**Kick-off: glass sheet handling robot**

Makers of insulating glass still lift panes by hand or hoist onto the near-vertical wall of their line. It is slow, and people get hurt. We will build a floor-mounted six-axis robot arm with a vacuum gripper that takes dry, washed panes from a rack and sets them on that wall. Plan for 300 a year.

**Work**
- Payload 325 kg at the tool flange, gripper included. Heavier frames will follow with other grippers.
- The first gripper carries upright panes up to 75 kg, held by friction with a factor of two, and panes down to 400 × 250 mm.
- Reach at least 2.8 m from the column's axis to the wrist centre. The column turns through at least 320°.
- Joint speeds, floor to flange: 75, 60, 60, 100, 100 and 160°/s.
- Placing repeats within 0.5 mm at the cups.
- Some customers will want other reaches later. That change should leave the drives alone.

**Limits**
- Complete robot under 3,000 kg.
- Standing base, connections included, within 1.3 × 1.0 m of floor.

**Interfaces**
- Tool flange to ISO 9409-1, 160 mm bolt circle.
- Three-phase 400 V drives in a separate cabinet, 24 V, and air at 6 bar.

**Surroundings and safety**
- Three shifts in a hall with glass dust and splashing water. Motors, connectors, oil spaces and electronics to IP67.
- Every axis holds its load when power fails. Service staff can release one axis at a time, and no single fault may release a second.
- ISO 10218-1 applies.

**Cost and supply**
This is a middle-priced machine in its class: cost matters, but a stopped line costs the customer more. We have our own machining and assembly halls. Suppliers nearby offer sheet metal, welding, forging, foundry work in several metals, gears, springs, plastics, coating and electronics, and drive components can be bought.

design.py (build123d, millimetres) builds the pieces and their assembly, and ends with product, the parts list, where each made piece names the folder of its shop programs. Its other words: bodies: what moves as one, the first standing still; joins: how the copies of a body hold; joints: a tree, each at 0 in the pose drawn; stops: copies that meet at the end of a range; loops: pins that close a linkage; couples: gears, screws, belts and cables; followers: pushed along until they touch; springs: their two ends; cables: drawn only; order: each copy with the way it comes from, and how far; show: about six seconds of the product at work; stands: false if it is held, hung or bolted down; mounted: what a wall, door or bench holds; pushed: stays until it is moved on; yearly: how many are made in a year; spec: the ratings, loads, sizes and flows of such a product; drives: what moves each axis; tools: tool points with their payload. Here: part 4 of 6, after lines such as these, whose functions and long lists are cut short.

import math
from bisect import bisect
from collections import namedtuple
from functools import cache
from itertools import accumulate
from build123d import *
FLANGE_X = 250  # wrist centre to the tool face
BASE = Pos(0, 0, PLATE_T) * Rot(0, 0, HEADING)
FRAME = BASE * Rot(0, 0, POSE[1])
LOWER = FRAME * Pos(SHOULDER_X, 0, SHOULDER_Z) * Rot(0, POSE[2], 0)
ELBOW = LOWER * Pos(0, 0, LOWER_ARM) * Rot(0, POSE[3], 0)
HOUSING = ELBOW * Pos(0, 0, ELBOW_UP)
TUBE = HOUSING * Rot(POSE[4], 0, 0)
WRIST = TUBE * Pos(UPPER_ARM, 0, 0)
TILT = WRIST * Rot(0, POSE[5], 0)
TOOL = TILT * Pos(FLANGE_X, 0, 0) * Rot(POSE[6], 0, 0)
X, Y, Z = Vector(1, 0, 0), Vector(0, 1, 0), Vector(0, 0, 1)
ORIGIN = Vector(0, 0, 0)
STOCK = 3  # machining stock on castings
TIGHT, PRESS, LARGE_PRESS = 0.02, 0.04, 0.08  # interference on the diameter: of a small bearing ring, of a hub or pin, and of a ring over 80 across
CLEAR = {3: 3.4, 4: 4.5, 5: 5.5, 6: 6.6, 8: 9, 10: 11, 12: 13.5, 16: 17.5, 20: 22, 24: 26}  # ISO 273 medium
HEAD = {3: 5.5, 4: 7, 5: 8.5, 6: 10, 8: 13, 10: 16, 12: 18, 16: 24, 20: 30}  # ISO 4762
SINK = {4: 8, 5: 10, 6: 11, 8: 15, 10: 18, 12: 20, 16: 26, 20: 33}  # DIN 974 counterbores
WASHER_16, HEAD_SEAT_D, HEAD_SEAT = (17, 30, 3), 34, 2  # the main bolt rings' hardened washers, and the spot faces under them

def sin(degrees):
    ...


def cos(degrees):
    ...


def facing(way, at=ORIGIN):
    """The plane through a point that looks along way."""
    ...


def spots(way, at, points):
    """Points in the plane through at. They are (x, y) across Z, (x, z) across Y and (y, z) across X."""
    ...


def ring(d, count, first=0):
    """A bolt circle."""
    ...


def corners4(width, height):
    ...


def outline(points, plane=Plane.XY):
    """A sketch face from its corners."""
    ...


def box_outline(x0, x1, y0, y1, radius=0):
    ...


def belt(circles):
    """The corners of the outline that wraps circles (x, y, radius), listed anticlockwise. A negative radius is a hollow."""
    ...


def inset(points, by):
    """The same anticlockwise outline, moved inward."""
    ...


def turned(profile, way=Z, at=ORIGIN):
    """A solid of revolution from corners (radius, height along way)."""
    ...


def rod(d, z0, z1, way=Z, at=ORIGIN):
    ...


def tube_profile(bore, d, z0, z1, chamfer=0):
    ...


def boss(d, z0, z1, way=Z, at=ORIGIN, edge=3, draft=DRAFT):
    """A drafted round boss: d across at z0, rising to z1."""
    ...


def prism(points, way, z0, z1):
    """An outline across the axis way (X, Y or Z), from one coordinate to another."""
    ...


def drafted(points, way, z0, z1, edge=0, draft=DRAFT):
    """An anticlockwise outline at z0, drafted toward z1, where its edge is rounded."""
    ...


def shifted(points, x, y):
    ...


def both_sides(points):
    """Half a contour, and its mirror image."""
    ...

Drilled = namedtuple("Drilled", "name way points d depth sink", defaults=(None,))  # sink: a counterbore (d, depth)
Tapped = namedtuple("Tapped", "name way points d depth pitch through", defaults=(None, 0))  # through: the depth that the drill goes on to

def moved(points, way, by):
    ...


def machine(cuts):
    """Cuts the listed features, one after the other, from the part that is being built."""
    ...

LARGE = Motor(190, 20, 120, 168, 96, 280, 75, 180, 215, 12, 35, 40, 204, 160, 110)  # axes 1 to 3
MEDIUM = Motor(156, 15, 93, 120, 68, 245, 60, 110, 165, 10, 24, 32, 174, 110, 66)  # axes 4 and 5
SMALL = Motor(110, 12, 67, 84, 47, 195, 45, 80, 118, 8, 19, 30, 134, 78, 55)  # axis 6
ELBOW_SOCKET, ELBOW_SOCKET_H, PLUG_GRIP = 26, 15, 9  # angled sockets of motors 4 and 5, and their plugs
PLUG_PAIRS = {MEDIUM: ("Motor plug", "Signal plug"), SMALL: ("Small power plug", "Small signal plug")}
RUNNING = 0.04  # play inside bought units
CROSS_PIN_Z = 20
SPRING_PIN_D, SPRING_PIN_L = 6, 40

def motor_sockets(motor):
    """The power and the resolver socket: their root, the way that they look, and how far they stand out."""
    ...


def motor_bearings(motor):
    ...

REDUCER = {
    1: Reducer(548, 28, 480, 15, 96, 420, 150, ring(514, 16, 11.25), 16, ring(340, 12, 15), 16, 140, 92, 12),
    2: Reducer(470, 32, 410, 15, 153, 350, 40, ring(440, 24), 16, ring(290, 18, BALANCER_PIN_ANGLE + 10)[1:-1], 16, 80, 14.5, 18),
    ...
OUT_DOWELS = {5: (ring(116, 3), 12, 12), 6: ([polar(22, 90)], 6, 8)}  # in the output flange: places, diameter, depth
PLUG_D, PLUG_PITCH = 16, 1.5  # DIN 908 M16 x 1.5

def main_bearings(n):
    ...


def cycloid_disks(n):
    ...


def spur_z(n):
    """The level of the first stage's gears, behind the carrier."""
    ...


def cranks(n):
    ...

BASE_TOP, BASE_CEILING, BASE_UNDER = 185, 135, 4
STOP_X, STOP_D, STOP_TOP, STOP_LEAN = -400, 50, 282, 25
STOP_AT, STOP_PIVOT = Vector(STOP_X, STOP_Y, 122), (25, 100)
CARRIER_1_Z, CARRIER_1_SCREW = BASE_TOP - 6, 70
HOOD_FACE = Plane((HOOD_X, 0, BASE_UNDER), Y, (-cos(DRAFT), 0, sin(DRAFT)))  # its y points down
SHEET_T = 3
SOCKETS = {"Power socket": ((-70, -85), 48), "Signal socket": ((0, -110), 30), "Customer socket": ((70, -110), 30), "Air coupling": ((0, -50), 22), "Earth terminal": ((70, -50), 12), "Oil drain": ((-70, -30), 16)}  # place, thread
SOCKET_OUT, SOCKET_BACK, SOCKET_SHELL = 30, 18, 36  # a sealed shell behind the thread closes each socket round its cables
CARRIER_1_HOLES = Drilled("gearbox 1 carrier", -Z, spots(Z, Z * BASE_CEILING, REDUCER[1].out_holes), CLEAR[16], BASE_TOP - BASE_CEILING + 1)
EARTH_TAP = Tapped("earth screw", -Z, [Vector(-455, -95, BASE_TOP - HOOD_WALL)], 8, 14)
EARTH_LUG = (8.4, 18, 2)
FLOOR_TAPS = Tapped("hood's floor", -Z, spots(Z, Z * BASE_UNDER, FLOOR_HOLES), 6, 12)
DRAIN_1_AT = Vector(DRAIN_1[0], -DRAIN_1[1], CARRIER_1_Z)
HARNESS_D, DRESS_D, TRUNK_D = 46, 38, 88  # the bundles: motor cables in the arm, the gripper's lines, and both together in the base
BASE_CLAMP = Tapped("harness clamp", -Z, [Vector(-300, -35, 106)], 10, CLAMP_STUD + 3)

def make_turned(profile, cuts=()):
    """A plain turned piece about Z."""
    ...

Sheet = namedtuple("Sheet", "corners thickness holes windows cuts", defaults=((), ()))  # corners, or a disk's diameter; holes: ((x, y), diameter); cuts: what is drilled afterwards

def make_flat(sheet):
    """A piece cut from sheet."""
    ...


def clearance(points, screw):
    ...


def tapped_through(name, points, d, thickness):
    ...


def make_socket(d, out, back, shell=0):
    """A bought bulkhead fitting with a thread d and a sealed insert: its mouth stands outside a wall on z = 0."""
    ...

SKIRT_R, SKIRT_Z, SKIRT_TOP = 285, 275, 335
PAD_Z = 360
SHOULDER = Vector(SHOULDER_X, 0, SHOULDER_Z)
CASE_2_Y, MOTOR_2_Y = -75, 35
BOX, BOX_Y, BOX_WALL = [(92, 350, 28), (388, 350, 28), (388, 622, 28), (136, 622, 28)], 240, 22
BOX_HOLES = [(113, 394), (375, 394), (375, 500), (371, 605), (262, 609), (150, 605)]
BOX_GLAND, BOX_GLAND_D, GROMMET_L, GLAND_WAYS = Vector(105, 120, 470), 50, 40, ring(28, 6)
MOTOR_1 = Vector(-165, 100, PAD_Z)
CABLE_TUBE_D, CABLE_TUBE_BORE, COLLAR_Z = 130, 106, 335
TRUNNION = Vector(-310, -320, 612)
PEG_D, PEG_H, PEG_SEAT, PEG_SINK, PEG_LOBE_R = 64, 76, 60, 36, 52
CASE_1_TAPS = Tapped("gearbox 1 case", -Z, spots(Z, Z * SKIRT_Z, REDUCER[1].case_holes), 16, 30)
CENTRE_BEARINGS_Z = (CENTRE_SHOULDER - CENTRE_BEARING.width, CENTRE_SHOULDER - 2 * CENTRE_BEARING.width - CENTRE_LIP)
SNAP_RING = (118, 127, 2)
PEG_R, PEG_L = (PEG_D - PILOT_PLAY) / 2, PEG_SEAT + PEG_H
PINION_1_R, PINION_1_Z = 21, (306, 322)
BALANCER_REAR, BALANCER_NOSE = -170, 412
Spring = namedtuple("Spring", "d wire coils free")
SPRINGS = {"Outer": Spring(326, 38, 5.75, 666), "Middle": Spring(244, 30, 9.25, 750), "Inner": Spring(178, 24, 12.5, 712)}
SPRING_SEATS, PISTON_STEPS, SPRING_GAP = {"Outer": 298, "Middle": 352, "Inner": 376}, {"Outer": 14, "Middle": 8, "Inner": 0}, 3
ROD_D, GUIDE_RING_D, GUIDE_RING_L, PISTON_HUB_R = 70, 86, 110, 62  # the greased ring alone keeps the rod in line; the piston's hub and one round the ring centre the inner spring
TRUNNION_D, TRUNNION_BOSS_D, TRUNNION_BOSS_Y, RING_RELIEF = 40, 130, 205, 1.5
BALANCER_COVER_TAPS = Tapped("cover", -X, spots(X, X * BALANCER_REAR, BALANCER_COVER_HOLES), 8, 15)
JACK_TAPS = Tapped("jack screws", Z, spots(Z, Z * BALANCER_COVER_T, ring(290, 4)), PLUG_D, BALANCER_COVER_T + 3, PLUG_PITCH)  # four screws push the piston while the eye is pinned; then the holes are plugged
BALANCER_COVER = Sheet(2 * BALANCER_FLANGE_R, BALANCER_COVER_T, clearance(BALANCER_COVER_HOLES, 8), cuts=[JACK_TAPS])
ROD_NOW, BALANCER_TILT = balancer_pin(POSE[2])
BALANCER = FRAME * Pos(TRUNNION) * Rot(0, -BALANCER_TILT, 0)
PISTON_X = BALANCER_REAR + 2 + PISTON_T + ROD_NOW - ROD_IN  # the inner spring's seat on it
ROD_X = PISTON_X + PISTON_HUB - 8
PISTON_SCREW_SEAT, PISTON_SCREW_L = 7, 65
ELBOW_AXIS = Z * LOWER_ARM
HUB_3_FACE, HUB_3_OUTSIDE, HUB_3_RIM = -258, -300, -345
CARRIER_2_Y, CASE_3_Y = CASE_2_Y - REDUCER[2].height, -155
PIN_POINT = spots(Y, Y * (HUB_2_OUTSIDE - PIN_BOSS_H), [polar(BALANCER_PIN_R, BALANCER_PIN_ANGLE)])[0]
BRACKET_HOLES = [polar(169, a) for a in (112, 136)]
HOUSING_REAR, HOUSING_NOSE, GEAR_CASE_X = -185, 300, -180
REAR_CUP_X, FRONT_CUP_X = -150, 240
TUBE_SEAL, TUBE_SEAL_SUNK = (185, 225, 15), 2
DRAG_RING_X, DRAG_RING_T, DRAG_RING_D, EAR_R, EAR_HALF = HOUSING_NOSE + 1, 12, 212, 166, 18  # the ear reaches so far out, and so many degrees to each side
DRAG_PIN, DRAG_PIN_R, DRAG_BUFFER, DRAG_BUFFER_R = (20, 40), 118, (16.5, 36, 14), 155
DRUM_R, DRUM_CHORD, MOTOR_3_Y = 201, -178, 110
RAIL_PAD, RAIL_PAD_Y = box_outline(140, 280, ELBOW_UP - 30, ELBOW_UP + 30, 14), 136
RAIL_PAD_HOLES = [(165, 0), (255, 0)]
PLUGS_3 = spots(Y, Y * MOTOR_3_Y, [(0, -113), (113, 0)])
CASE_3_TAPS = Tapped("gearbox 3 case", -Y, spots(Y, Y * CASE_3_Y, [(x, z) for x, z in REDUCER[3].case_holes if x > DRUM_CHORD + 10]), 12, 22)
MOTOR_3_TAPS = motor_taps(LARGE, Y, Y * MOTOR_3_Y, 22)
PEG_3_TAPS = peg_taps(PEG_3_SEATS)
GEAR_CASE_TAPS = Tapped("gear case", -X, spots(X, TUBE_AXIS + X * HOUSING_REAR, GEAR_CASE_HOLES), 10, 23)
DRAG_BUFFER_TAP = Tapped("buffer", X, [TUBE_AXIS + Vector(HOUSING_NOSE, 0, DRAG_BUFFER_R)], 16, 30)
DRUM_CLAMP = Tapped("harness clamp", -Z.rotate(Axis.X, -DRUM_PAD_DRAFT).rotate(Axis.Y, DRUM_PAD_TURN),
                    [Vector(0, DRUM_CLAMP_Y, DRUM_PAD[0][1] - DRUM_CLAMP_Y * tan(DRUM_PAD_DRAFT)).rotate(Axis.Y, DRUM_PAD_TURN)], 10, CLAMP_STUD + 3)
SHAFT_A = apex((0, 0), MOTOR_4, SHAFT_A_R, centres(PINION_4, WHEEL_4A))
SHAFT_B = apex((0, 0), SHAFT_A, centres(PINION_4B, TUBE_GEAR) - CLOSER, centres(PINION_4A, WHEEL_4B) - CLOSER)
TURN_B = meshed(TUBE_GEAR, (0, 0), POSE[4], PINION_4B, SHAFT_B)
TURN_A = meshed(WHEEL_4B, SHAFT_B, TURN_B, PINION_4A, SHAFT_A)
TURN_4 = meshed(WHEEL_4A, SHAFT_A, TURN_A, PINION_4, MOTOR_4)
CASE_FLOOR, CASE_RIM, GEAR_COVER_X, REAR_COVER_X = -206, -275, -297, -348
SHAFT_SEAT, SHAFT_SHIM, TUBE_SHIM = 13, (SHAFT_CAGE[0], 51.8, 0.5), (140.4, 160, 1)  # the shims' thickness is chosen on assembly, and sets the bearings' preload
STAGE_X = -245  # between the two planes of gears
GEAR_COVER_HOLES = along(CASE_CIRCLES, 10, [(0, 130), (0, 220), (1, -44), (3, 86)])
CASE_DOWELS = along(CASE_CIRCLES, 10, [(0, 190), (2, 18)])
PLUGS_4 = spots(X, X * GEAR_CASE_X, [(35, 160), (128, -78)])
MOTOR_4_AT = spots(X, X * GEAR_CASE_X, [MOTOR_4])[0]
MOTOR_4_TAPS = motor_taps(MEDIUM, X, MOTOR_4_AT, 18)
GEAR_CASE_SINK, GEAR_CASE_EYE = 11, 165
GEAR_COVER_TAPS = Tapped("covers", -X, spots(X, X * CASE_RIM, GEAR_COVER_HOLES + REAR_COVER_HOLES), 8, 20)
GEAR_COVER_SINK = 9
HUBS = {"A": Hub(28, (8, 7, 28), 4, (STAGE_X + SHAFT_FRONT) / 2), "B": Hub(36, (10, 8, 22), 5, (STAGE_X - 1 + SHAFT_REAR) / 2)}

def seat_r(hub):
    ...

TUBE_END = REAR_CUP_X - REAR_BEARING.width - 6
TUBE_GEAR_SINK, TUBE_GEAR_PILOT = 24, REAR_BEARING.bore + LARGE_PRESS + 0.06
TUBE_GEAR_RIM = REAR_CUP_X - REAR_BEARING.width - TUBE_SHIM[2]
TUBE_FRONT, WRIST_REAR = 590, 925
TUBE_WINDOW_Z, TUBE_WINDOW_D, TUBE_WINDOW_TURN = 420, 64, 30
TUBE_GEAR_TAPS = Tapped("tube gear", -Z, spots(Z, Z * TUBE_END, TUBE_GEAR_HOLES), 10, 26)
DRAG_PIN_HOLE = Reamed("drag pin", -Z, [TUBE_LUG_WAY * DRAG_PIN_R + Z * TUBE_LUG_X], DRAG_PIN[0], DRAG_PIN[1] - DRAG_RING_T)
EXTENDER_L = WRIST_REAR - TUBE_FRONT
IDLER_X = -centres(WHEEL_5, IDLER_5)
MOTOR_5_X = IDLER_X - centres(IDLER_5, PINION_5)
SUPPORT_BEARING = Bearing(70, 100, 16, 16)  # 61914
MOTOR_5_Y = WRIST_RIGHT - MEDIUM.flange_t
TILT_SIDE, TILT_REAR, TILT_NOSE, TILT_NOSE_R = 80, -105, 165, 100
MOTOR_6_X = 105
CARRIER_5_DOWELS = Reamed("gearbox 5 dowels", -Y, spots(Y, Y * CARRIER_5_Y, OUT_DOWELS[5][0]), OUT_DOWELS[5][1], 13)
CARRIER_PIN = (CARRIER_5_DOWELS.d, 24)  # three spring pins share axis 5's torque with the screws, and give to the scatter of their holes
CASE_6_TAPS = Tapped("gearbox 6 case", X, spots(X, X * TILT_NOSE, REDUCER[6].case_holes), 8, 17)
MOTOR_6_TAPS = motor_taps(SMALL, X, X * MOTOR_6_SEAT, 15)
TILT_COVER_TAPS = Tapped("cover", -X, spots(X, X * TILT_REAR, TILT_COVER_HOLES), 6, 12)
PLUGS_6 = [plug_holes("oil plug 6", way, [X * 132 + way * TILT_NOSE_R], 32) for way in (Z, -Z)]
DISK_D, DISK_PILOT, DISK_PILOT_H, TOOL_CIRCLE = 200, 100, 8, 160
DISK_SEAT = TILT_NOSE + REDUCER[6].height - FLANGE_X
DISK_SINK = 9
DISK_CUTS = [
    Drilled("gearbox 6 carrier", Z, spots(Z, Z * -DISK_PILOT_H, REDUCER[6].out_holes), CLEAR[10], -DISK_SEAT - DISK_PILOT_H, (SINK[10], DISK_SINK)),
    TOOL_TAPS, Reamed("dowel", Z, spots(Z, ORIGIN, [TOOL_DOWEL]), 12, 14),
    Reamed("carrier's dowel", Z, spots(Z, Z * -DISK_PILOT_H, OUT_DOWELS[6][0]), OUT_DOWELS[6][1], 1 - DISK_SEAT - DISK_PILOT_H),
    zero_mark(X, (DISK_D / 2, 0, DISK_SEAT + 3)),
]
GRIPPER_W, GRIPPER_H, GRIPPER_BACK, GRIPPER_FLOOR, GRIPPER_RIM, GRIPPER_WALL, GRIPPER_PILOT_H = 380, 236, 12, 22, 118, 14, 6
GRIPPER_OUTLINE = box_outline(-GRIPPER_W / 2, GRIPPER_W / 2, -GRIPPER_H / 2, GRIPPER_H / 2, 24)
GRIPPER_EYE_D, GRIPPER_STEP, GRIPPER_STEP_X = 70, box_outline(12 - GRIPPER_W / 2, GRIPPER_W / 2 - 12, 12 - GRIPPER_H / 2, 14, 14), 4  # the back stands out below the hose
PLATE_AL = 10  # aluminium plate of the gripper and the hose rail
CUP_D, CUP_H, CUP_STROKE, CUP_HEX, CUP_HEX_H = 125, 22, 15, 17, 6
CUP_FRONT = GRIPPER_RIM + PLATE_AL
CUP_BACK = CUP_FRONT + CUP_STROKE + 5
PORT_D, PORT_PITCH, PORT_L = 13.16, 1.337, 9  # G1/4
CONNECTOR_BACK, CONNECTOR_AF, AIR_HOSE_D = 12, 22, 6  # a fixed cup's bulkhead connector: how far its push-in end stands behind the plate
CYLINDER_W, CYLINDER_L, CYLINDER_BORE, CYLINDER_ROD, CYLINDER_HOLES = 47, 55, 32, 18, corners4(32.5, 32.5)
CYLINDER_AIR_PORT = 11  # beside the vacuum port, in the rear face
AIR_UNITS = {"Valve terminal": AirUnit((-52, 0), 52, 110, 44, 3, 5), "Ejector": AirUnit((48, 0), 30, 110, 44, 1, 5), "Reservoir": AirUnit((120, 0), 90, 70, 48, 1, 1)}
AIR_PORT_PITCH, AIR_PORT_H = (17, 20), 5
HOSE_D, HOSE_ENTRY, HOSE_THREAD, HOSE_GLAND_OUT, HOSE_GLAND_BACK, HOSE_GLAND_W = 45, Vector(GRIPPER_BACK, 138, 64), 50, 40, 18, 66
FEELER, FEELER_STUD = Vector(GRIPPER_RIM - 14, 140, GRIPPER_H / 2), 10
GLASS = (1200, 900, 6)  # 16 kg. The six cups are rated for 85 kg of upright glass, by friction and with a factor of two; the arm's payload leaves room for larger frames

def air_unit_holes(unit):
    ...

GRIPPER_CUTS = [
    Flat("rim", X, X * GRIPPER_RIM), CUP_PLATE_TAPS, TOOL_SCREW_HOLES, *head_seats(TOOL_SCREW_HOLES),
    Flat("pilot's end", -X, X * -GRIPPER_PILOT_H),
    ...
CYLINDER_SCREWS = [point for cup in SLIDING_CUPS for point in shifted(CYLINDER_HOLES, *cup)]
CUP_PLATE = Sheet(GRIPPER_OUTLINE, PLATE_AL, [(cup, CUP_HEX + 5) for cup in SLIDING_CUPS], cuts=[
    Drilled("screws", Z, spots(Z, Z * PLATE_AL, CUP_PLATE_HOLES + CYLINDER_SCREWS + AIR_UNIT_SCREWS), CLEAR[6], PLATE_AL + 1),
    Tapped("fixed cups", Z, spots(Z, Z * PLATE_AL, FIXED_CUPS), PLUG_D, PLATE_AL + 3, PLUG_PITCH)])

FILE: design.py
def gripper_bodies():
    with BuildPart() as box:
        add(drafted(GRIPPER_OUTLINE, X, GRIPPER_RIM + STOCK, GRIPPER_BACK, 10, 1.2))
        add(drafted(GRIPPER_STEP, X, GRIPPER_BACK + 1, GRIPPER_STEP_X, 2, 8))
        add([boss(DISK_D + 8, GRIPPER_BACK + 2, -STOCK, X, edge=0, draft=6), boss(DISK_PILOT + 8, 0, -GRIPPER_PILOT_H - STOCK, X, edge=0)])
        add(boss(GRIPPER_EYE_D + 2, -12, GRIPPER_FLOOR + 1, X, edge=0), mode=Mode.SUBTRACT)
    return box.part, drafted(inset(GRIPPER_OUTLINE, GRIPPER_WALL), X, GRIPPER_RIM + STOCK + 1, GRIPPER_FLOOR, 4, 1.2)


@cache
def gripper_casting():
    outside, room = gripper_bodies()
    return outside - room


def make_gripper_box():
    with BuildPart() as box:
        add(gripper_casting())
        machine(GRIPPER_CUTS)
    return box.part


def make_cup_plate():
    return make_flat(CUP_PLATE)


# The bought air parts lie about Z, which points to the glass.
def make_cylinder_body():
    """Its front face on z = 0."""
    with BuildPart() as cylinder:
        with BuildSketch():
            RectangleRounded(CYLINDER_W, CYLINDER_W, 4)
        extrude(amount=-CYLINDER_L)
        add([rod(CYLINDER_BORE, -CYLINDER_L + 10, -CYLINDER_L + 20 + CUP_STROKE), rod(CYLINDER_ROD + 0.06, -CYLINDER_L + 10, 0)], mode=Mode.SUBTRACT)
        add(rod(5.9, -CYLINDER_L, -CYLINDER_L + 20 + CUP_STROKE))  # the vacuum's tube slides in the rod
        add([rod(4, -CYLINDER_L, 0), rod(4, -CYLINDER_L, -CYLINDER_L + 10, Z, X * CYLINDER_AIR_PORT)], mode=Mode.SUBTRACT)
        machine([Drilled("mounting", Z, spots(Z, ORIGIN, CYLINDER_HOLES), 6, 12)])
    return cylinder.part


def make_cylinder_rod():
    """Hollow, and drawn right out."""
    piston, end = 10 + CUP_STROKE - CYLINDER_L, CUP_BACK - CUP_HEX_H - GRIPPER_RIM
    return make_turned([(3, piston), (CYLINDER_BORE / 2 - 0.03, piston), (CYLINDER_BORE / 2 - 0.03, piston + 10), (CYLINDER_ROD / 2, piston + 10), (CYLINDER_ROD / 2, end), (PORT_D / 2, end), (PORT_D / 2, end - PORT_L - 3), (3, end - PORT_L - 3)])


def make_cup_fitting():
    """The cup's back on z = 0."""
    with BuildPart() as fitting:
        with BuildSketch():
            RegularPolygon(CUP_HEX / 2, 6, major_radius=False)
        extrude(amount=-CUP_HEX_H)
        add([rod(PORT_D, -CUP_HEX_H - PORT_L, -CUP_HEX_H), rod(0.6 * CUP_D, 0, 4)])
        add(rod(6, -CUP_HEX_H - PORT_L, 4), mode=Mode.SUBTRACT)
    return fitting.part


def make_cup_connector():
    """Its shoulder on z = 0: the cup screws into its front, and the hose is pushed into the collet at its back."""
    front, back = CUP_BACK - CUP_HEX_H - CUP_FRONT, -PLATE_AL - CONNECTOR_BACK
    with BuildPart() as connector:
        add([hexagon(CONNECTOR_AF, 0, front), rod(PLUG_D, -PLATE_AL - 2, 0), rod(13, back, 0)])
        add([rod(PORT_D, front - PORT_L - 3, front), rod(AIR_HOSE_D, back, front)], mode=Mode.SUBTRACT)
    return connector.part


def make_cup():
    r = CUP_D / 2
    return make_turned([(0.6 * r, 0), (r - 12, 0, 6), (r - 8, CUP_H - 8), (r, CUP_H - 2), (r, CUP_H), (r - 6, CUP_H), (r - 18, CUP_H - 8), (3, CUP_H - 8), (3, 4), (0.6 * r, 4)])


def make_air_unit(name):
    """Its mounting face on z = 0."""
    sizes = AIR_UNITS[name]
    with BuildPart() as unit:
        with BuildSketch():
            RectangleRounded(sizes.width, sizes.length, 3)
        extrude(amount=-sizes.height)
        with BuildSketch(Plane.XY.offset(-sizes.height)):
            with GridLocations(*AIR_PORT_PITCH, sizes.columns, sizes.rows):
                Circle(6)  # push-in ports and plugs
        extrude(amount=-AIR_PORT_H)
        machine([Drilled("mounting", Z, spots(Z, ORIGIN, air_unit_holes(sizes)), 6, 12)])
    return unit.part


def make_hose_gland():
    with BuildPart() as gland:
        with BuildSketch():
            RectangleRounded(HOSE_GLAND_W, HOSE_GLAND_W, 6)
        extrude(amount=10)
        add(make_socket(HOSE_THREAD, HOSE_GLAND_OUT, HOSE_GLAND_BACK))
    return gland.part

def make_feeler():
    return make_turned([(0, -FEELER_STUD), (4, -FEELER_STUD), (4, 0), (7, 0), (7, 22, -2), (4, 22), (4, 120, 3), (0, 120)])


def make_glass_sheet():
    with BuildPart() as glass:
        Box(*GLASS, align=(Align.CENTER, Align.CENTER, Align.MIN))
    return glass.part


# ================================================================ hose rail, about the upper rail's middle line on the post's face
RAIL_ORIGIN, RAIL_SLOPE = Vector(210, RAIL_PAD_Y + PLATE_AL, 207), 6
ON_RAIL = Pos(RAIL_ORIGIN) * Rot(0, RAIL_SLOPE, 0)
Rail = namedtuple("Rail", "width rear front z")
UPPER_RAIL, LOWER_RAIL = Rail(40, -665, 295, 0), Rail(30, -335, 220, -87)
RAIL_EDGE_R = 3
POST_SCREWS_X, LINKS_X = (-22, 22), (-245, 195)
ARM_X, ARM_Y, FRONT_HOLDER_X = -295, 225, 270
HOLDER_W, HOLDER_L, HOLDER_AXIS, HOLDER_HOLES = 66, 40, 37, [(-11, 0), (11, 0)]
ARM_SCREWS = [(ARM_X + x, UPPER_RAIL.width / 2) for x in (-13, 13)]
FRONT_HOLDER_SCREWS = shifted(HOLDER_HOLES, FRONT_HOLDER_X, UPPER_RAIL.width / 2)
# The hose is clamped on a carriage and slides through the front guide; a spring round it draws the slack back into the loop behind
CARRIAGE_X, CARRIAGE_STROKE, SLIDE_W, SLIDE_H, SLIDE_WAY_W, SLIDE_END = -90, 230, 27, 8, 17, 14
SLIDE_REAR, SLIDE_FRONT = CARRIAGE_X - HOLDER_L / 2, CARRIAGE_X + CARRIAGE_STROKE + HOLDER_L / 2  # the ends of the carriage's way
SLIDE_SINK = 4.5
SLIDE_TAPS = Tapped("hose slide", Z, [Vector(x, UPPER_RAIL.width / 2, UPPER_RAIL.width / 2) for x in (SLIDE_REAR - SLIDE_END / 2, SLIDE_FRONT + SLIDE_END / 2)], 4, 10)
HOSE_SPRING, HOSE_SPRING_L = Spring(56, 3.4, 16, 410), FRONT_HOLDER_X - CARRIAGE_X - HOLDER_L
ELBOW_HOLDERS, ELBOW_HOLDER_TURN = [(-191, 255), (-139, 333)], 56
ELBOW_HOLDER_SCREWS = [(x + along_hose * cos(ELBOW_HOLDER_TURN), z + along_hose * sin(ELBOW_HOLDER_TURN)) for x, z in ELBOW_HOLDERS for along_hose, _ in HOLDER_HOLES]


def on_post(x, z):
    point = (ON_RAIL * Pos(x, 0, z)).position
    return point.X, point.Z


def rail_holes(rail):
    across = Drilled("post and links", Y, spots(Y, Y * rail.width, [(x, rail.z) for x in POST_SCREWS_X + LINKS_X]), CLEAR[8], rail.width + 1)
    upright = [Drilled(name, Z, spots(Z, Z * rail.width / 2, points), CLEAR[d], rail.width + 1) for name, points, d in (("holder's arm", ARM_SCREWS, 8), ("front holder", FRONT_HOLDER_SCREWS, 6))]
    return [across, *[*upright, SLIDE_TAPS] * (rail is UPPER_RAIL)]


RAIL_POST = Sheet(belt([(*RAIL_PAD_HOLES[0], 20), (*RAIL_PAD_HOLES[1], 20), (*on_post(POST_SCREWS_X[1], 0), 16), (*on_post(POST_SCREWS_X[0], 0), 16)]), PLATE_AL, clearance(RAIL_PAD_HOLES, 10),
                  cuts=[tapped_through("rails", [on_post(x, rail.z) for x in POST_SCREWS_X for rail in (UPPER_RAIL, LOWER_RAIL)], 8, PLATE_AL)])
RAIL_LINK = Sheet(box_outline(-16, 16, LOWER_RAIL.z - 16, 16, 8), PLATE_AL, [], cuts=[tapped_through("rails", [(0, 0), (0, LOWER_RAIL.z)], 8, PLATE_AL)])
HOLDER_ARM = Sheet(box_outline(ARM_X - 25, ARM_X + 25, 0, ARM_Y + HOLDER_W / 2, 8), PLATE_AL, [], cuts=[
    tapped_through("rail", ARM_SCREWS, 8, PLATE_AL), Drilled("holder", Z, spots(Z, Z * PLATE_AL, shifted(HOLDER_HOLES, ARM_X, ARM_Y)), CLEAR[6], PLATE_AL + 1)])
ELBOW_BRACKET = Sheet(belt([(*BRACKET_HOLES[0], 15), (*ELBOW_HOLDERS[1], 36), (*ELBOW_HOLDERS[0], 36), (*BRACKET_HOLES[1], 15)]), PLATE_AL, clearance(BRACKET_HOLES, 8),
                      cuts=[Drilled("holders", Z, spots(Z, Z * PLATE_AL, ELBOW_HOLDER_SCREWS), CLEAR[6], PLATE_AL + 1)])


def make_rail(rail):
    with BuildPart() as bar:
        with BuildSketch(Plane.YZ.offset(rail.rear)):
            with Locations((rail.width / 2, rail.z)):
                RectangleRounded(rail.width, rail.width, RAIL_EDGE_R)
        extrude(amount=rail.front - rail.rear)
        machine(rail_holes(rail))
    return bar.part


def make_upper_rail():
    return make_rail(UPPER_RAIL)


def make_lower_rail():
    return make_rail(LOWER_RAIL)


def make_rail_post():
    return make_flat(RAIL_POST)


def make_rail_link():
    return make_flat(RAIL_LINK)


def make_holder_arm():
    return make_flat(HOLDER_ARM)


def make_elbow_bracket():
    return make_flat(ELBOW_BRACKET)


def make_hose_holder():
    """Bought conduit holder: its foot on z = 0, the hose along X."""
    with BuildPart() as holder:
        add(prism([(-22, 0), (22, 0), (HOLDER_W / 2, 18, 8), (HOLDER_W / 2, HOLDER_AXIS + 31, 24), (-HOLDER_W / 2, HOLDER_AXIS + 31, 24), (-HOLDER_W / 2, 18, 8)], X, -HOLDER_L / 2, HOLDER_L / 2))
        add(rod(HOSE_D + 1, -HOLDER_L, HOLDER_L, X, Z * HOLDER_AXIS), mode=Mode.SUBTRACT)
        machine([Drilled("foot", -Z, spots(Z, ORIGIN, HOLDER_HOLES), 6, 12)])
    return holder.part


def make_hose_slide():
    """Bought flat guide with closed ends, in its place on the rail; the lips that keep the carriage in are left out"""
    middle, top = UPPER_RAIL.width / 2, UPPER_RAIL.width / 2 + SLIDE_H
    with BuildPart() as guide:
        add(prism(box_outline(SLIDE_REAR - SLIDE_END, SLIDE_FRONT + SLIDE_END, middle - SLIDE_W / 2, middle + SLIDE_W / 2), Z, middle, top))
        add(prism(box_outline(SLIDE_REAR, SLIDE_FRONT, middle - SLIDE_WAY_W / 2, middle + SLIDE_WAY_W / 2), Z, middle + 2, top), mode=Mode.SUBTRACT)
        machine([Drilled("screws", Z, moved(SLIDE_TAPS.points, Z, SLIDE_H), CLEAR[4], SLIDE_H, (SINK[4], SLIDE_SINK))])
    return guide.part


def make_hose_carriage():
    """The slide's carriage with its conduit clamp: the rail's top on z = 0, the hose along X."""
    shoe = SLIDE_WAY_W / 2 - RUNNING
    with BuildPart() as carriage:
        add(prism([(-shoe, 2 + RUNNING), (shoe, 2 + RUNNING), (shoe, SLIDE_H + 0.5), (22, SLIDE_H + 0.5), (HOLDER_W / 2, 20, 8), (HOLDER_W / 2, HOLDER_AXIS + 31, 24), (-HOLDER_W / 2, HOLDER_AXIS + 31, 24), (-HOLDER_W / 2, 20, 8),
                   (-22, SLIDE_H + 0.5), (-shoe, SLIDE_H + 0.5)], X, -HOLDER_L / 2, HOLDER_L / 2))
        add(rod(HOSE_D, -HOLDER_L, HOLDER_L, X, Z * HOLDER_AXIS), mode=Mode.SUBTRACT)
    return carriage.part


def make_hose_spring():
    return make_turned(tube_profile(HOSE_SPRING.d - 2 * HOSE_SPRING.wire, HOSE_SPRING.d, 0, HOSE_SPRING_L))


def make_hose_ring():
    """Bought wear ring, about the hose; its rib sits in one of the hose's grooves."""
    r = HOSE_D / 2
    return make_turned([(r, -16), (r + 9, -16, 7), (r + 9, 16, 7), (r, 16), (r, 1.5), (r - 3, 1), (r - 3, -1), (r, -1.5)])


# ================================================================ board cover, seen from inside the frame's box
Board = namedtuple("Board", "width height x z")
BRAKE_BOARD, MEASUREMENT_BOARD = Board(80, 150, 195, 460), Board(112, 150, 298, 460)
BOARD_T, BOARD_HOLE, BOARD_MARGIN, STANDOFF_D, STANDOFF_L = 1.6, 3.2, 5, 4.2, 16
BUTTON_X, BUTTON_PITCH, BUTTON_HOLE, SWITCH_H = 173, 20, 12, 5
BUTTONS = [(BUTTON_X, BRAKE_BOARD.z + BUTTON_PITCH * (k - 2.5)) for k in range(6)]
BRAKE_SUPPLY_PLUG, BRAKE_COILS_PLUG, BRAKE_OHMS = (0, 61), (-29, 30), 30
MOTOR_PLUGS, LINK_PLUG, BATTERY_PLUG, PLUG_H = [(35, 22 * k - 55) for k in range(6)], (-40, 12), (-22, 64), 8
BATTERY, BATTERY_SIZE, BATTERY_HOLES = (280, 566), (128, 36, 36), [(-70, 0), (70, 0)]  # two D cells (IEC R20) end to end
SELECTOR, SELECTOR_D, SELECTOR_BUSH, SELECTOR_H, SELECTOR_PLUG = (170, 566), 10, 9, 22, (-25, 61)  # the switch that feeds one release button at a time, and its plug on the back of the brake board


def board_holes(board):
    return corners4(board.width - 2 * BOARD_MARGIN, board.height - 2 * BOARD_MARGIN) + [(side * (board.width / 2 - BOARD_MARGIN), 0) for side in (1, -1)]


STANDOFFS = [point for board in (BRAKE_BOARD, MEASUREMENT_BOARD) for point in shifted(board_holes(board), board.x, board.z)] + shifted(BATTERY_HOLES, *BATTERY)
BOARD_COVER = Sheet(inset([(95, 364, 22), (BOX[1][0], 364, 22), *BOX[2:]], 4), SHEET_T, [*clearance(BOX_HOLES, 6), *((point, BUTTON_HOLE) for point in BUTTONS), (SELECTOR, SELECTOR_D + 0.5)],
                    cuts=[Drilled("standoffs", Z, spots(Z, Z * SHEET_T, STANDOFFS), STANDOFF_D, SHEET_T + 1)])
GASKET_T, GASKET_GAP, GASKET_SPACER_D = 3, 2, 10  # spacers set the squeeze
BOARD_GASKET = Sheet(BOARD_COVER.corners, GASKET_T, [(point, GASKET_SPACER_D) for point in BOX_HOLES], [[(122, 380, 10), (360, 380, 10), (360, 594, 10), (149, 594, 10)]])


def make_board_cover():
    return make_flat(BOARD_COVER)


def make_board_gasket():
    return make_flat(BOARD_GASKET)


def make_button_boot():
    """Bought rubber push button that seals its hole in the cover; its stem reaches to the switch."""
    neck, stem, tip = BUTTON_HOLE / 2 + 0.3, 2, STANDOFF_L - SWITCH_H - 0.3
    return make_turned([(0, -3), (neck + 2, -3, 2), (neck + 2, 0), (neck, 0), (neck, SHEET_T), (neck + 0.7, SHEET_T), (neck - 0.5, SHEET_T + 2), (neck - 2, SHEET_T + 2), (neck - 2, -1.8), (stem, -1.8), (stem, tip), (0, tip)])


def make_brake_selector():
    """Bought rotary switch: its shoulder on z = 0, its slotted spindle toward -Z."""
    end = -SELECTOR_BUSH - 3
    with BuildPart() as selector:
        add(make_turned([(0, end), (3, end, -0.5), (3, -SELECTOR_BUSH), (SELECTOR_D / 2, -SELECTOR_BUSH, -0.5), (SELECTOR_D / 2, 0), (13, 0), (13, SELECTOR_H, -1), (0, SELECTOR_H)]))
        add(prism(box_outline(-4, 4, -0.6, 0.6), Z, end - 1, end + 2), mode=Mode.SUBTRACT)
    return selector.part


def make_board(board):
    return make_flat(Sheet(box_outline(-board.width / 2, board.width / 2, -board.height / 2, board.height / 2), BOARD_T, [(point, BOARD_HOLE) for point in board_holes(board)]))


def make_brake_board():
    return make_board(BRAKE_BOARD)


def make_measurement_board():
    return make_board(MEASUREMENT_BOARD)


def make_battery():
    with BuildPart() as battery:
        add(make_flat(Sheet(box_outline(-76, 76, -10, 10, 4), BOARD_T, [(point, BOARD_HOLE) for point in BATTERY_HOLES])))
        Box(*BATTERY_SIZE, align=(Align.CENTER, Align.CENTER, Align.MIN))
    return battery.part


# ================================================================ standard parts
SOCKET_AF = {3: 2.5, 4: 3, 6: 5, 8: 6, 10: 8, 12: 10, 16: 14, 20: 17, 30: 22}
BUTTON_HEAD = {6: (10.5, 3.3), 8: (14, 4.4)}  # ISO 7380
DIAMOND_PLAY, DIAMOND_LAND = 0.06, 1  # a diamond pin's head: under size, and the width of its two lands


def hexagon(across, z0, z1):
    return prism(ring(across / cos(30), 6), Z, z0, z1)


@cache
def make_cap_screw(d, length):
    head = HEAD.get(d, 1.5 * d) / 2
    with BuildPart() as screw:
        revolve(outline([(0, -length), (d / 2, -length, -0.5), (d / 2, 0), (head, 0), (head, d, -0.08 * d), (0, d)], Plane.XZ), Axis.Z)
        add(hexagon(SOCKET_AF[d], 0.45 * d, d), mode=Mode.SUBTRACT)
    return screw.part


@cache
def make_button_screw(d, length):
    head, height = BUTTON_HEAD[d]
    with BuildPart() as screw:
        revolve(outline([(0, -length), (d / 2, -length, -0.5), (d / 2, 0), (head / 2, 0), (head / 2, height, 0.85 * height), (0, height)], Plane.XZ), Axis.Z)
        add(hexagon(SOCKET_AF[d] - 1, 0.4 * height, height), mode=Mode.SUBTRACT)
    return screw.part


def make_hexagon_bolt(d, length):
    with BuildPart() as bolt:
        add([hexagon(1.5 * d, 0, 0.625 * d), rod(d, -length, 0)])
    return bolt.part


def make_set_screw(d, length, socket):
    with BuildPart() as screw:
        revolve(outline([(0, -length), (d / 2, -length, -0.6), (d / 2, 0), (0, 0)], Plane.XZ), Axis.Z)
        add(hexagon(socket, -0.4 * length, 0), mode=Mode.SUBTRACT)
    return screw.part


def make_ring(bore, d, height):
    return make_turned(tube_profile(bore, d, 0, height))


def make_spring_pin(d, length):
    """ISO 8752, as it sits in its hole; its head end on z = 0."""
    wall = 0.2 * d
    with BuildPart() as pin:
        with Locations((0, 0, -length / 2)):
            Cylinder(d / 2, length)
            chamfer(pin.edges().filter_by(GeomType.CIRCLE), wall, wall / 2)
            Cylinder(d / 2 - wall, length, mode=Mode.SUBTRACT)
        with Locations((0, -d / 2, -length / 2)):
            Box(0.12 * d, d, length, mode=Mode.SUBTRACT)
    return pin.part


def make_dowel(d, length):
    return make_turned([(0, 0), (d / 2, 0, -0.1 * d), (d / 2, length, -0.1 * d), (0, length)])


def make_diamond_pin(d, length):
    """Bought locating pin: a round shank that is pressed in, and a head that is relieved so that it locates along Y only."""
    shank = (d + TIGHT) / 2
    with BuildPart() as pin:
        add(make_dowel(d - DIAMOND_PLAY, length))
        extrude(outline(both_sides([(DIAMOND_LAND / 2, -d / 2), (0.3 * d, 0), (DIAMOND_LAND / 2, d / 2)])), length, mode=Mode.INTERSECT)
        add(turned([(0, 0), (shank, 0, -0.1 * d), (shank, length / 2), (0, length / 2)]))
    return pin.part


def make_oil_plug():
    with BuildPart() as plug:
        revolve(outline([(0, -11), (PLUG_D / 2, -11, -1), (PLUG_D / 2, 0), (10.5, 0), (10.5, 4.5, -0.5), (0, 4.5)], Plane.XZ), Axis.Z)
        add(hexagon(8, -3, 4.5), mode=Mode.SUBTRACT)
    return plug.part


def make_damper(d, height, thread, stud):
    return make_turned([(0, -stud), (thread / 2, -stud, -0.5), (thread / 2, 0), (d / 2, 0), (d / 2, height, 5), (0, height)])


def make_blanking_cap(d):
    """Rubber, with two ribs that are pressed into a cast hole d."""
    ribs = [point for z in (-20, -10) for point in ((d / 2 - 1, z), (d / 2 + 2, z + 5), (d / 2 - 1, z + 5))]
    return make_turned([(0, 0), (d / 2 - 6, 0), (d / 2 - 6, -20), *ribs, (d / 2 - 1, 0), (d / 2 + 6, 0), (d / 2 + 6, 3, 2), (0, 3)])


# ================================================================ where each copy stands, in the order of assembly
PLACES, BODIES, JOINS = {}, {"base": []}, []
FRAMES = {"base": BASE, "stop pin": BASE, "frame": FRAME, "lower arm": LOWER, "arm housing": HOUSING, "arm tube": TUBE, "tilt body": TILT, "tool": TOOL}
MOTORS = {1: ("Large", LARGE), 2: ("Large", LARGE), 3: ("Large", LARGE), 4: ("Medium", MEDIUM), 5: ("Medium", MEDIUM), 6: ("Small", SMALL)}


def seat(way, at=ORIGIN, turn=0):
    """The place of a piece whose Z looks along way."""
    return facing(way, at).location * Rot(0, 0, turn)


def spot(frame, *point):
    return [round(v, 3) for v in (frame * Pos(*point)).position]


def heading(frame, way):
    return [round(v, 6) for v in (frame * Pos(way)).position - frame.position]


def put(name, body, *places, pressed=None):
    """Stands copies of a piece on a body and gives their names. pressed: the copies that they are pressed into or onto."""
    known = PLACES.setdefault(name, [])
    names = [f"{name}-{len(known) + k}" for k in range(1, len(places) + 1)]
    known.extend(places)
    BODIES.setdefault(body, []).extend(names)
    JOINS.extend([copy, other, "press"] for copy in names for other in pressed or [])
    return names


def first(*copies):
    return {"put": sum(copies, [])}


def step(frame, way, travel, *copies):
    return {**first(*copies), "from": heading(frame, way), "travel": travel}


def fit(name, body, place, travel, way=Z, **words):
    """One copy, which comes along an axis of its own."""
    return step(place, way, travel, put(name, body, place, **words))


def group(name, *steps):
    return {"group": name, "steps": list(steps)}


def screwed(name, body, frame, holes, grip, travel):
    """A copy on each of the holes, seated grip above their mouths."""
    return step(frame, holes.way, travel, put(name, body, *(frame * seat(holes.way, point + holes.way * grip) for point in holes.points)))


def screws(body, frame, taps, grip, length, kind="Screw"):
    return screwed(f"{kind} M{taps.d}x{length}", body, frame, taps, grip, length + 5)


def heads(body, frame, holes, d, length, sunk=0, kind="Screw"):
    """Screws through clearance holes into a bought part."""
    return screwed(f"{kind} M{d}x{length}", body, frame, holes, -sunk, length + 5)


def bolt_ring(body, frame, holes, length):
    """The washers and screws M16 of a main joint, on their spot faces."""
    return [screwed("Washer M16", body, frame, holes, -HEAD_SEAT, 10), heads(body, frame, holes, 16, length, HEAD_SEAT - WASHER_16[2])]


def dowels(name, body, frame, way, points, sunk, pressed):
    """Dowels that are pressed so deep into the face that looks along way."""
    return step(frame, way, sunk + 8, put(name, body, *(frame * seat(way, point - way * sunk) for point in points), pressed=[pressed]))


def spring_pins(name, body, frame, holes, length, sunk, pressed):
    return step(frame, holes.way, sunk + 8, put(name, body, *(frame * seat(holes.way, point) for point in moved(holes.points, holes.way, length - sunk)), pressed=[pressed]))


def cover_pins(body, frame, way, points, d, length, pressed):
    """A cover's two pins, half sunk: a round dowel next to its bearings, and a diamond pin that takes up the scatter of their distance."""
    near, far = moved(points, way, -length / 2)
    return step(frame, way, length / 2 + 8, put(f"Dowel {d}x{length}", body, frame * seat(way, near), pressed=[pressed]), put(f"Diamond pin {d}", body, frame * Plane(far, far - near, way).location, pressed=[pressed]))


def clamps(body, frame, taps, bores, turns=(0, 0), travel=20):
    return step(frame, taps.way, travel, *(put(f"Cable clamp {bore}", body, frame * seat(taps.way, point, turn)) for point, bore, turn in zip(taps.points, bores, turns)))


def earth(body, frame, tap):
    return [screwed("Earth lug", body, frame, tap, 0, 10), screws(body, frame, tap, EARTH_LUG[2], 12)]


def sideways(one, frame, count):
    """A step's ring of copies in count runs, each brought in toward the frame's origin before it goes home."""
    way, size = Vector(one["from"]), len(one["put"]) // count
    for k in range(count):
        copies = one["put"][k * size:(k + 1) * size]
        out = sum((PLACES[name][int(number) - 1].position - frame.position for name, number in (copy.rsplit("-", 1) for copy in copies)), ORIGIN)
        yield {"put": copies, "path": [spot(Pos(move), ORIGIN) for move in (way * one["travel"], (out - way * out.dot(way)).normalized() * 300)]}


def holes_at(way, at, points):
    return Drilled("", way, spots(way, at, points), 0, 0)


def oil_plugs(body, frame, way, points):
    return screwed("Oil plug", body, frame, Drilled("", way, points, 0, 0), 0, 16)


def motor(n, body, place, gear, turn=0):
    """A motor with its gear, built aside."""
    size, sizes = MOTORS[n]
    rotor, shaft = f"rotor {n}", place * Rot(0, 0, turn)
    fixed = [put(f"{size} motor {part}", body, place) for part in ("housing", "cap", "stator", "brake", "resolver", "seal", "flange O-ring" if n > 4 else "pilot O-ring")]
    turning = put(f"{size} motor rotor", rotor, shaft)
    steps = [first(*fixed, put(f"{size} motor bearing", body, *(place * at for at in motor_bearings(sizes))), turning), fit(gear, rotor, shaft, 50, pressed=[] if sizes is MEDIUM else turning)]
    if sizes is MEDIUM:
        steps.append(fit("Cross pin", rotor, shaft * seat(Y, Vector(0, SPRING_PIN_L / 2, CROSS_PIN_Z)), 45, pressed=[gear + "-1", *turning]))
    return group(f"motor {n}", *steps)


def motor_plugs(n, body):
    points, way, _ = motor_sockets(MOTORS[n][1])
    return step(MOTOR_AT[n], way, PLUG_GRIP + 5, *(put(name, body, MOTOR_AT[n] * seat(way, point)) for name, point in zip(PLUG_PAIRS[MOTORS[n][1]], points)))


def gearbox(n, case_body, case, carrier_body, carrier):
    name = f"Gearbox {n} "
    return sum([put(name + "case", case_body, case), put(name + "bearing", case_body, *(case * at for at in main_bearings(n))), put(name + "seal", case_body, case), put(name + "O-ring", case_body, case),
                put(name + "carrier", carrier_body, carrier), put(name + "disk", carrier_body, *(carrier * at for at in cycloid_disks(n))), put(name + "crank", carrier_body, *(carrier * at for at in cranks(n)))], [])


def bearing(name, place, outer_body, outer_seat, inner_body, inner_seat):
    """inner_seat: None where the inner ring slides on its journal."""
    return put(name + " outer ring", outer_body, place, pressed=[outer_seat]) + put(name + " inner ring", inner_body, place, pressed=inner_seat and [inner_seat])


def centre_bearing(k):
    return step(FRAME, -Z, 190, bearing("Centre bearing", FRAME * Pos(0, 0, COLLAR_Z + CENTRE_BEARINGS_Z[k]), "centre gear", "Gearbox 1 centre gear-1", "frame", None))


def shaft_bearings(way, x, wall):
    """The two bearings of axis 4's shafts that lie in one wall."""
    return [step(HOUSING, -X, 25, bearing("Shaft bearing", HOUSING * seat(-way, (x + way.X * SHAFT_SEAT, *at)), "arm housing", wall, f"shaft 4{letter}", f"Shaft 4{letter}-1")) for letter, at in zip("AB", (SHAFT_A, SHAFT_B))]


def gear_shaft(letter, at, turn, wheel_from):
    """A pinion shaft of axis 4 with its key and wheel, built aside."""
    name, body, place, hub = f"Shaft 4{letter}", f"shaft 4{letter}", HOUSING * seat(X, (0, *at), turn), HUBS[letter]
    return group(body, first(put(name, body, place)), fit(f"Key 4{letter}", body, place * Pos(seat_r(hub) - hub.seat_depth, 0, hub.key_z) * Rot(0, 90, 0), 12), fit(f"Wheel 4{letter}", body, place, 50, wheel_from, pressed=[name + "-1"]))


def stop_pegs(body, frame, taps):
    return [screwed("Stop peg", body, frame, taps, 0, PEG_SEAT + 10), screws(body, frame, taps, PEG_L - PEG_SINK, 120)]


def bulkhead(name, body, place, d, wall, shell=0):
    return [fit(name, body, place, 30 + shell), fit(f"Lock nut M{d}", body, place * Pos(0, 0, -wall), 17 + shell, -Z)]


MOTOR_AT = {1: FRAME * seat(-Z, MOTOR_1, 90), 2: FRAME * seat(-Y, SHOULDER + Y * MOTOR_2_Y, -90), 3: ELBOW * seat(-Y, Y * MOTOR_3_Y),
            4: HOUSING * seat(-X, MOTOR_4_AT, -90), 5: WRIST * seat(-Y, (MOTOR_5_X, MOTOR_5_Y, 0)), 6: TILT * seat(X, X * MOTOR_6_X, -90)}
INPUT_GEARS = {  # radius, and from where to where in front of the motor's flange
    1: (PINION_1_R, PAD_Z - PINION_1_Z[1], PAD_Z - PINION_1_Z[0]), 2: (REDUCER[2].input_r, *(MOTOR_2_Y - CASE_2_Y + z for z in spur_z(2))),
    3: (REDUCER[3].input_r, *(MOTOR_3_Y - CASE_3_Y + z for z in spur_z(3))), 6: (REDUCER[6].input_r, *(TILT_NOSE - MOTOR_6_X + z for z in spur_z(6)))}
GEARBOX_1, HOOD = seat(-Z, Z * SKIRT_Z), BASE * HOOD_FACE.location
STOP = BASE * Pos(STOP_AT) * Rot(STOP_LEAN, 0, 0)
IN_BALANCER, CRADLE = BALANCER * seat(X), FRAME * Pos(TRUNNION)
BALANCER_END, PIN = BALANCER * seat(-X, X * BALANCER_REAR), LOWER * seat(-Y, PIN_POINT)
EYE = BALANCER * seat(-Y, X * ROD_NOW)
COVER = FRAME * seat(-Y, Y * (BOX_Y + GASKET_GAP + SHEET_T))
ON_TUBE, IN_WRIST = TUBE * seat(X), WRIST * seat(-Y)
ARM_TUBE, EXTENDER = TUBE * seat(X, turn=TUBE_WINDOW_TURN), TUBE * seat(X, X * (TUBE_FRONT + EXTENDER_L / 2))
IDLER, SUPPORT_AT, DISK_AT = IN_WRIST * Pos(IDLER_X, 0, 0), WRIST * seat(Y), TOOL * seat(X)
PLATE_AT, RAIL = TOOL * seat(X, X * GRIPPER_RIM), HOUSING * ON_RAIL
BRACKET = LOWER * seat(-Y, ELBOW_AXIS + Y * HUB_3_RIM)
DRAG_RING_AT, CARRIAGE = HOUSING * seat(X, X * DRAG_RING_X), RAIL * Pos(CARRIAGE_X, UPPER_RAIL.width / 2, UPPER_RAIL.width / 2)
HOSE_RINGS = [((1150, 200, -95), (0.96, 0, -0.28)), ((1415, 200, -100), (0.96, 0, 0.28)), ((1585, 190, 22), (0.68, -0.1, 0.73))]  # place and way, on the arm tube


def cup(body, place):
    return step(place, Z, 20, put("Cup fitting", body, place), put("Suction cup", body, place))


def cup_at(place):
    return TOOL * seat(X, (CUP_BACK, *place))


# Screws are class 12.9 from M10 up, and all are set with thread locker; washers M16 are hardened (300 HV), on faces that are masked from the paint.
# The oil rooms' flat joints (gear case, gear cover, tube gear, wrist gear cover), the cable tube's seat and the screws through carrier 5 are made up with anaerobic sealant, too thin to draw
# The springs go in under a press, which draws the balancer's cover home
ORDER = [
    group("pedestal",
          first(put("Frame", "frame", FRAME)),
          fit("Harness grommet", "frame", FRAME * seat(-X, BOX_GLAND), 45, pressed=["Frame-1"]),
          fit("Cable tube", "frame", FRAME * Pos(0, 0, COLLAR_Z), 130, -Z, pressed=["Frame-1"]),
          centre_bearing(0),
          fit("Gearbox 1 centre gear", "centre gear", FRAME * GEARBOX_1, 190),
          centre_bearing(1),
          fit("Snap ring", "frame", FRAME * Pos(0, 0, COLLAR_Z + CENTRE_BEARINGS_Z[1] - SNAP_RING[2]), 150, -Z),
          step(FRAME, -Z, 180, gearbox(1, "frame", FRAME * GEARBOX_1, "base", BASE * GEARBOX_1)),
          screws("frame", FRAME, CASE_1_TAPS, REDUCER[1].flange_t, 55),
          fit("Cable tube seal", "base", BASE * Pos(0, 0, CARRIER_1_Z + 1), 45, -Z, pressed=["Gearbox 1 carrier-1"]),
          fit("Base", "base", BASE, 60, -Z),
          *bolt_ring("base", BASE, CARRIER_1_HOLES, CARRIER_1_SCREW),
          fit("Drain nipple", "base", BASE * seat(-Z, DRAIN_1_AT), 65),
          fit("Stop pin", "stop pin", STOP, 110),
          fit("Stop pivot", "base", BASE * seat(-X, STOP_AT - X * (STOP_PIVOT[1] / 2)), 110, pressed=["Base-1"]),
          *earth("base", BASE, EARTH_TAP),
          clamps("base", BASE, BASE_CLAMP, [TRUNK_D]),
          fit("Hood floor", "base", BASE * Pos(0, 0, BASE_UNDER - SHEET_T), 10, -Z),
          screws("base", BASE, FLOOR_TAPS, SHEET_T, 12, "Button screw")),
    group("connector plate",
          first(put("Connector plate", "base", HOOD)),
          *(one for name, (place, d) in SOCKETS.items() for one in bulkhead(name, "base", HOOD * Pos(*place, SHEET_T), d, SHEET_T, SOCKET_SHELL))),
    group("balancer",
          first(put("Balancer housing", "balancer", BALANCER)),
          fit("Guide ring", "balancer", IN_BALANCER * Pos(0, 0, BALANCER_NOSE), GUIDE_RING_L + 10, pressed=["Balancer housing-1"]),
          *(step(BALANCER, way, 35, bearing("Trunnion bearing", BALANCER * seat(-way, way * TRUNNION_BOSS_Y), "balancer", "Balancer housing-1", "frame", None)) for way in (Y, -Y)),
          step(BALANCER, -X, 560, *(put(f"{which} spring", "balancer", IN_BALANCER * Pos(0, 0, PISTON_X - PISTON_STEPS[which])) for which in SPRINGS)),
          group("piston",
                first(put("Piston", "piston", IN_BALANCER * Pos(0, 0, PISTON_X))),
                fit("Piston rod", "piston", IN_BALANCER * Pos(0, 0, ROD_X), 15),
                fit("Piston screw", "piston", BALANCER * seat(-X, X * (PISTON_X + PISTON_SCREW_SEAT)), 100)),
          step(BALANCER, -X, 720, ["@piston"]),
          step(BALANCER, X, 55, put("Rod eye", "piston", EYE), put("Eye bearing", "lower arm", EYE, pressed=["Balancer pin-1"])),
          fit("Balancer cover", "balancer", BALANCER_END, 20),
          screwed("Jack hole plug", "balancer", BALANCER_END, JACK_TAPS, -1, 16),
          screws("balancer", BALANCER, BALANCER_COVER_TAPS, BALANCER_COVER.thickness, 25)),
    group("boards",
          first(put("Board cover", "frame", COVER)),
          step(COVER, -Z, 20, put("Standoff", "frame", *(COVER * Pos(*point, 0) for point in STANDOFFS), pressed=["Board cover-1"])),
          step(COVER, -Z, 20, put("Button boot", "frame", *(COVER * Pos(*point, 0) for point in BUTTONS), pressed=["Board cover-1"])),
          *bulkhead("Brake selector", "frame", COVER * Pos(*SELECTOR, SHEET_T), SELECTOR_D, SHEET_T),
          step(COVER, Z, 20, put("Board gasket", "frame", COVER * Pos(0, 0, SHEET_T))),
          screwed("Gasket spacer", "frame", COVER, holes_at(Z, Z * SHEET_T, BOX_HOLES), 0, 10),
          step(COVER, Z, 20, put("Brake board", "frame", COVER * Pos(BRAKE_BOARD.x, BRAKE_BOARD.z, STANDOFF_L + BOARD_T) * Rot(0, 180, 0)),
               put("Measurement board", "frame", COVER * Pos(MEASUREMENT_BOARD.x, MEASUREMENT_BOARD.z, STANDOFF_L)), put("Battery", "frame", COVER * Pos(*BATTERY, STANDOFF_L))),
          heads("frame", COVER, holes_at(Z, Z * (STANDOFF_L + BOARD_T), STANDOFFS), 3, 8)),
    group("arm housing",
          first(put("Arm housing", "arm housing", ELBOW)),
          step(HOUSING, X, 70, bearing("Front bearing", HOUSING * seat(X, X * FRONT_CUP_X), "arm housing", "Arm housing-1", "arm tube", "Arm tube-1")),
          fit("Tube seal", "arm housing", HOUSING * seat(-X, X * (HOUSING_NOSE - TUBE_SEAL_SUNK)), 25, -Z, pressed=["Arm housing-1"]),
          screwed("Sleeve buffer", "arm housing", ELBOW, DRAG_BUFFER_TAP, 0, 10),
          screws("arm housing", ELBOW, DRAG_BUFFER_TAP, DRAG_BUFFER[2], 40),
          fit("Drag ring", "drag ring", DRAG_RING_AT, 20),
          group("arm tube", first(put("Arm tube", "arm tube", ARM_TUBE)), dowels("Drag pin", "arm tube", ARM_TUBE, -Z, DRAG_PIN_HOLE.points, DRAG_PIN_HOLE.depth, "Arm tube-1")),
          step(HOUSING, X, 520, ["@arm tube"]),
          step(HOUSING, -X, 50, bearing("Rear bearing", HOUSING * seat(-X, X * REAR_CUP_X), "arm housing", "Arm housing-1", "arm tube", "Arm tube-1")),
          fit("Gear case", "arm housing", HOUSING, 20, -X),
          screws("arm housing", ELBOW, GEAR_CASE_TAPS, HOUSING_REAR - CASE_FLOOR - GEAR_CASE_SINK, 30),
          *shaft_bearings(X, CASE_FLOOR, "Gear case-1"),
          fit("Tube shim", "arm tube", ON_TUBE * Pos(0, 0, TUBE_GEAR_RIM), 15, -Z),
          fit("Tube gear", "arm tube", ON_TUBE, 110, -Z),
          screws("arm tube", ARM_TUBE, TUBE_GEAR_TAPS, TUBE_END - STAGE_X - TUBE_GEAR_SINK, 55),
          gear_shaft("A", SHAFT_A, TURN_A, Z), step(HOUSING, -X, 100, ["@shaft 4A"]),
          gear_shaft("B", SHAFT_B, TURN_B, -Z), step(HOUSING, -X, 100, ["@shaft 4B"]),
          *shaft_bearings(-X, CASE_RIM, "Gear cover-1"),
          screwed("Shaft shim", "arm housing", HOUSING, holes_at(-X, X * (CASE_RIM - SHAFT_SEAT), [SHAFT_A, SHAFT_B]), 0, 10),
          cover_pins("arm housing", HOUSING, -X, spots(X, X * CASE_RIM, CASE_DOWELS[::-1]), 8, 24, "Gear case-1"),
          fit("Gear cover", "arm housing", HOUSING, 30, -X),

          screws("arm housing", HOUSING, GEAR_COVER_TAPS._replace(points=GEAR_COVER_TAPS.points[:len(GEAR_COVER_HOLES)]), CASE_RIM - GEAR_COVER_X - GEAR_COVER_SINK, 30),
          fit("Neck seal", "arm housing", HOUSING * seat(X, X * (GEAR_COVER_X + 4)), 20, -Z, pressed=["Gear cover-1"]),
          oil_plugs("arm housing", HOUSING, X, PLUGS_4),
          motor(4, "arm housing", MOTOR_AT[4], "Pinion 4", 90 - TURN_4), step(HOUSING, X, 80, ["@motor 4"]),
          screws("arm housing", HOUSING, MOTOR_4_TAPS, MEDIUM.flange_t, 30),
          motor_plugs(4, "arm housing"),
          clamps("arm housing", ELBOW, DRUM_CLAMP, [HARNESS_D], [90]),
          step(ELBOW, -Y, 50, gearbox(3, "arm housing", ELBOW * seat(-Y, Y * CASE_3_Y), "lower arm", LOWER * seat(-Y, ELBOW_AXIS + Y * CASE_3_Y))),
          screws("arm housing", ELBOW, CASE_3_TAPS, REDUCER[3].flange_t, 45),
          *stop_pegs("arm housing", ELBOW, PEG_3_TAPS),
          oil_plugs("arm housing", ELBOW, Y, PLUGS_3),
          motor(3, "arm housing", MOTOR_AT[3], "Input gear 3"), step(ELBOW, Y, 280, ["@motor 3"]),
          screws("arm housing", ELBOW, MOTOR_3_TAPS, LARGE.flange_t, 35)),
    group("tilt body",
          first(put("Tilt body", "tilt body", TILT)),
          motor(6, "tilt body", MOTOR_AT[6], "Input gear 6"), step(TILT, X, 270, ["@motor 6"]),
          screws("tilt body", TILT, MOTOR_6_TAPS, SMALL.flange_t, 25),
          step(TILT, X, 35, gearbox(6, "tilt body", TILT * seat(X, X * TILT_NOSE), "tool", TOOL * seat(X, X * (TILT_NOSE - FLANGE_X)))),
          screws("tilt body", TILT, CASE_6_TAPS, REDUCER[6].flange_t, 30),
          fit("Disk O-ring", "tool", DISK_AT * Pos(0, 0, DISK_SEAT), 10),
          fit("Diamond pin 6", "tool", DISK_AT * seat(Z, (*OUT_DOWELS[6][0][0], DISK_SEAT - OUT_DOWELS[6][2]), 90), 16, pressed=["Gearbox 6 carrier-1"]),
          fit("Turning disk", "tool", DISK_AT, 15),
          heads("tool", DISK_AT, DISK_CUTS[0], 10, 22, DISK_SINK),
          *(screwed("Flush oil plug", "tilt body", TILT, plug, -1, 16) for plug in PLUGS_6),
          fit("Tilt cover", "tilt body", TILT * seat(-X, X * TILT_REAR), 10),
          screws("tilt body", TILT, TILT_COVER_TAPS, SHEET_T, 12, "Button screw"),
          step(TILT, Y, 25, bearing("Support bearing", SUPPORT_AT * Pos(0, 0, TILT_SIDE - SUPPORT_BEARING.width), "tilt body", "Tilt body-1", "arm tube", None)),
          spring_pins("Carrier pin", "tilt body", TILT, CARRIER_5_DOWELS, CARRIER_PIN[1], CARRIER_5_DOWELS.depth, "Tilt body-1")),
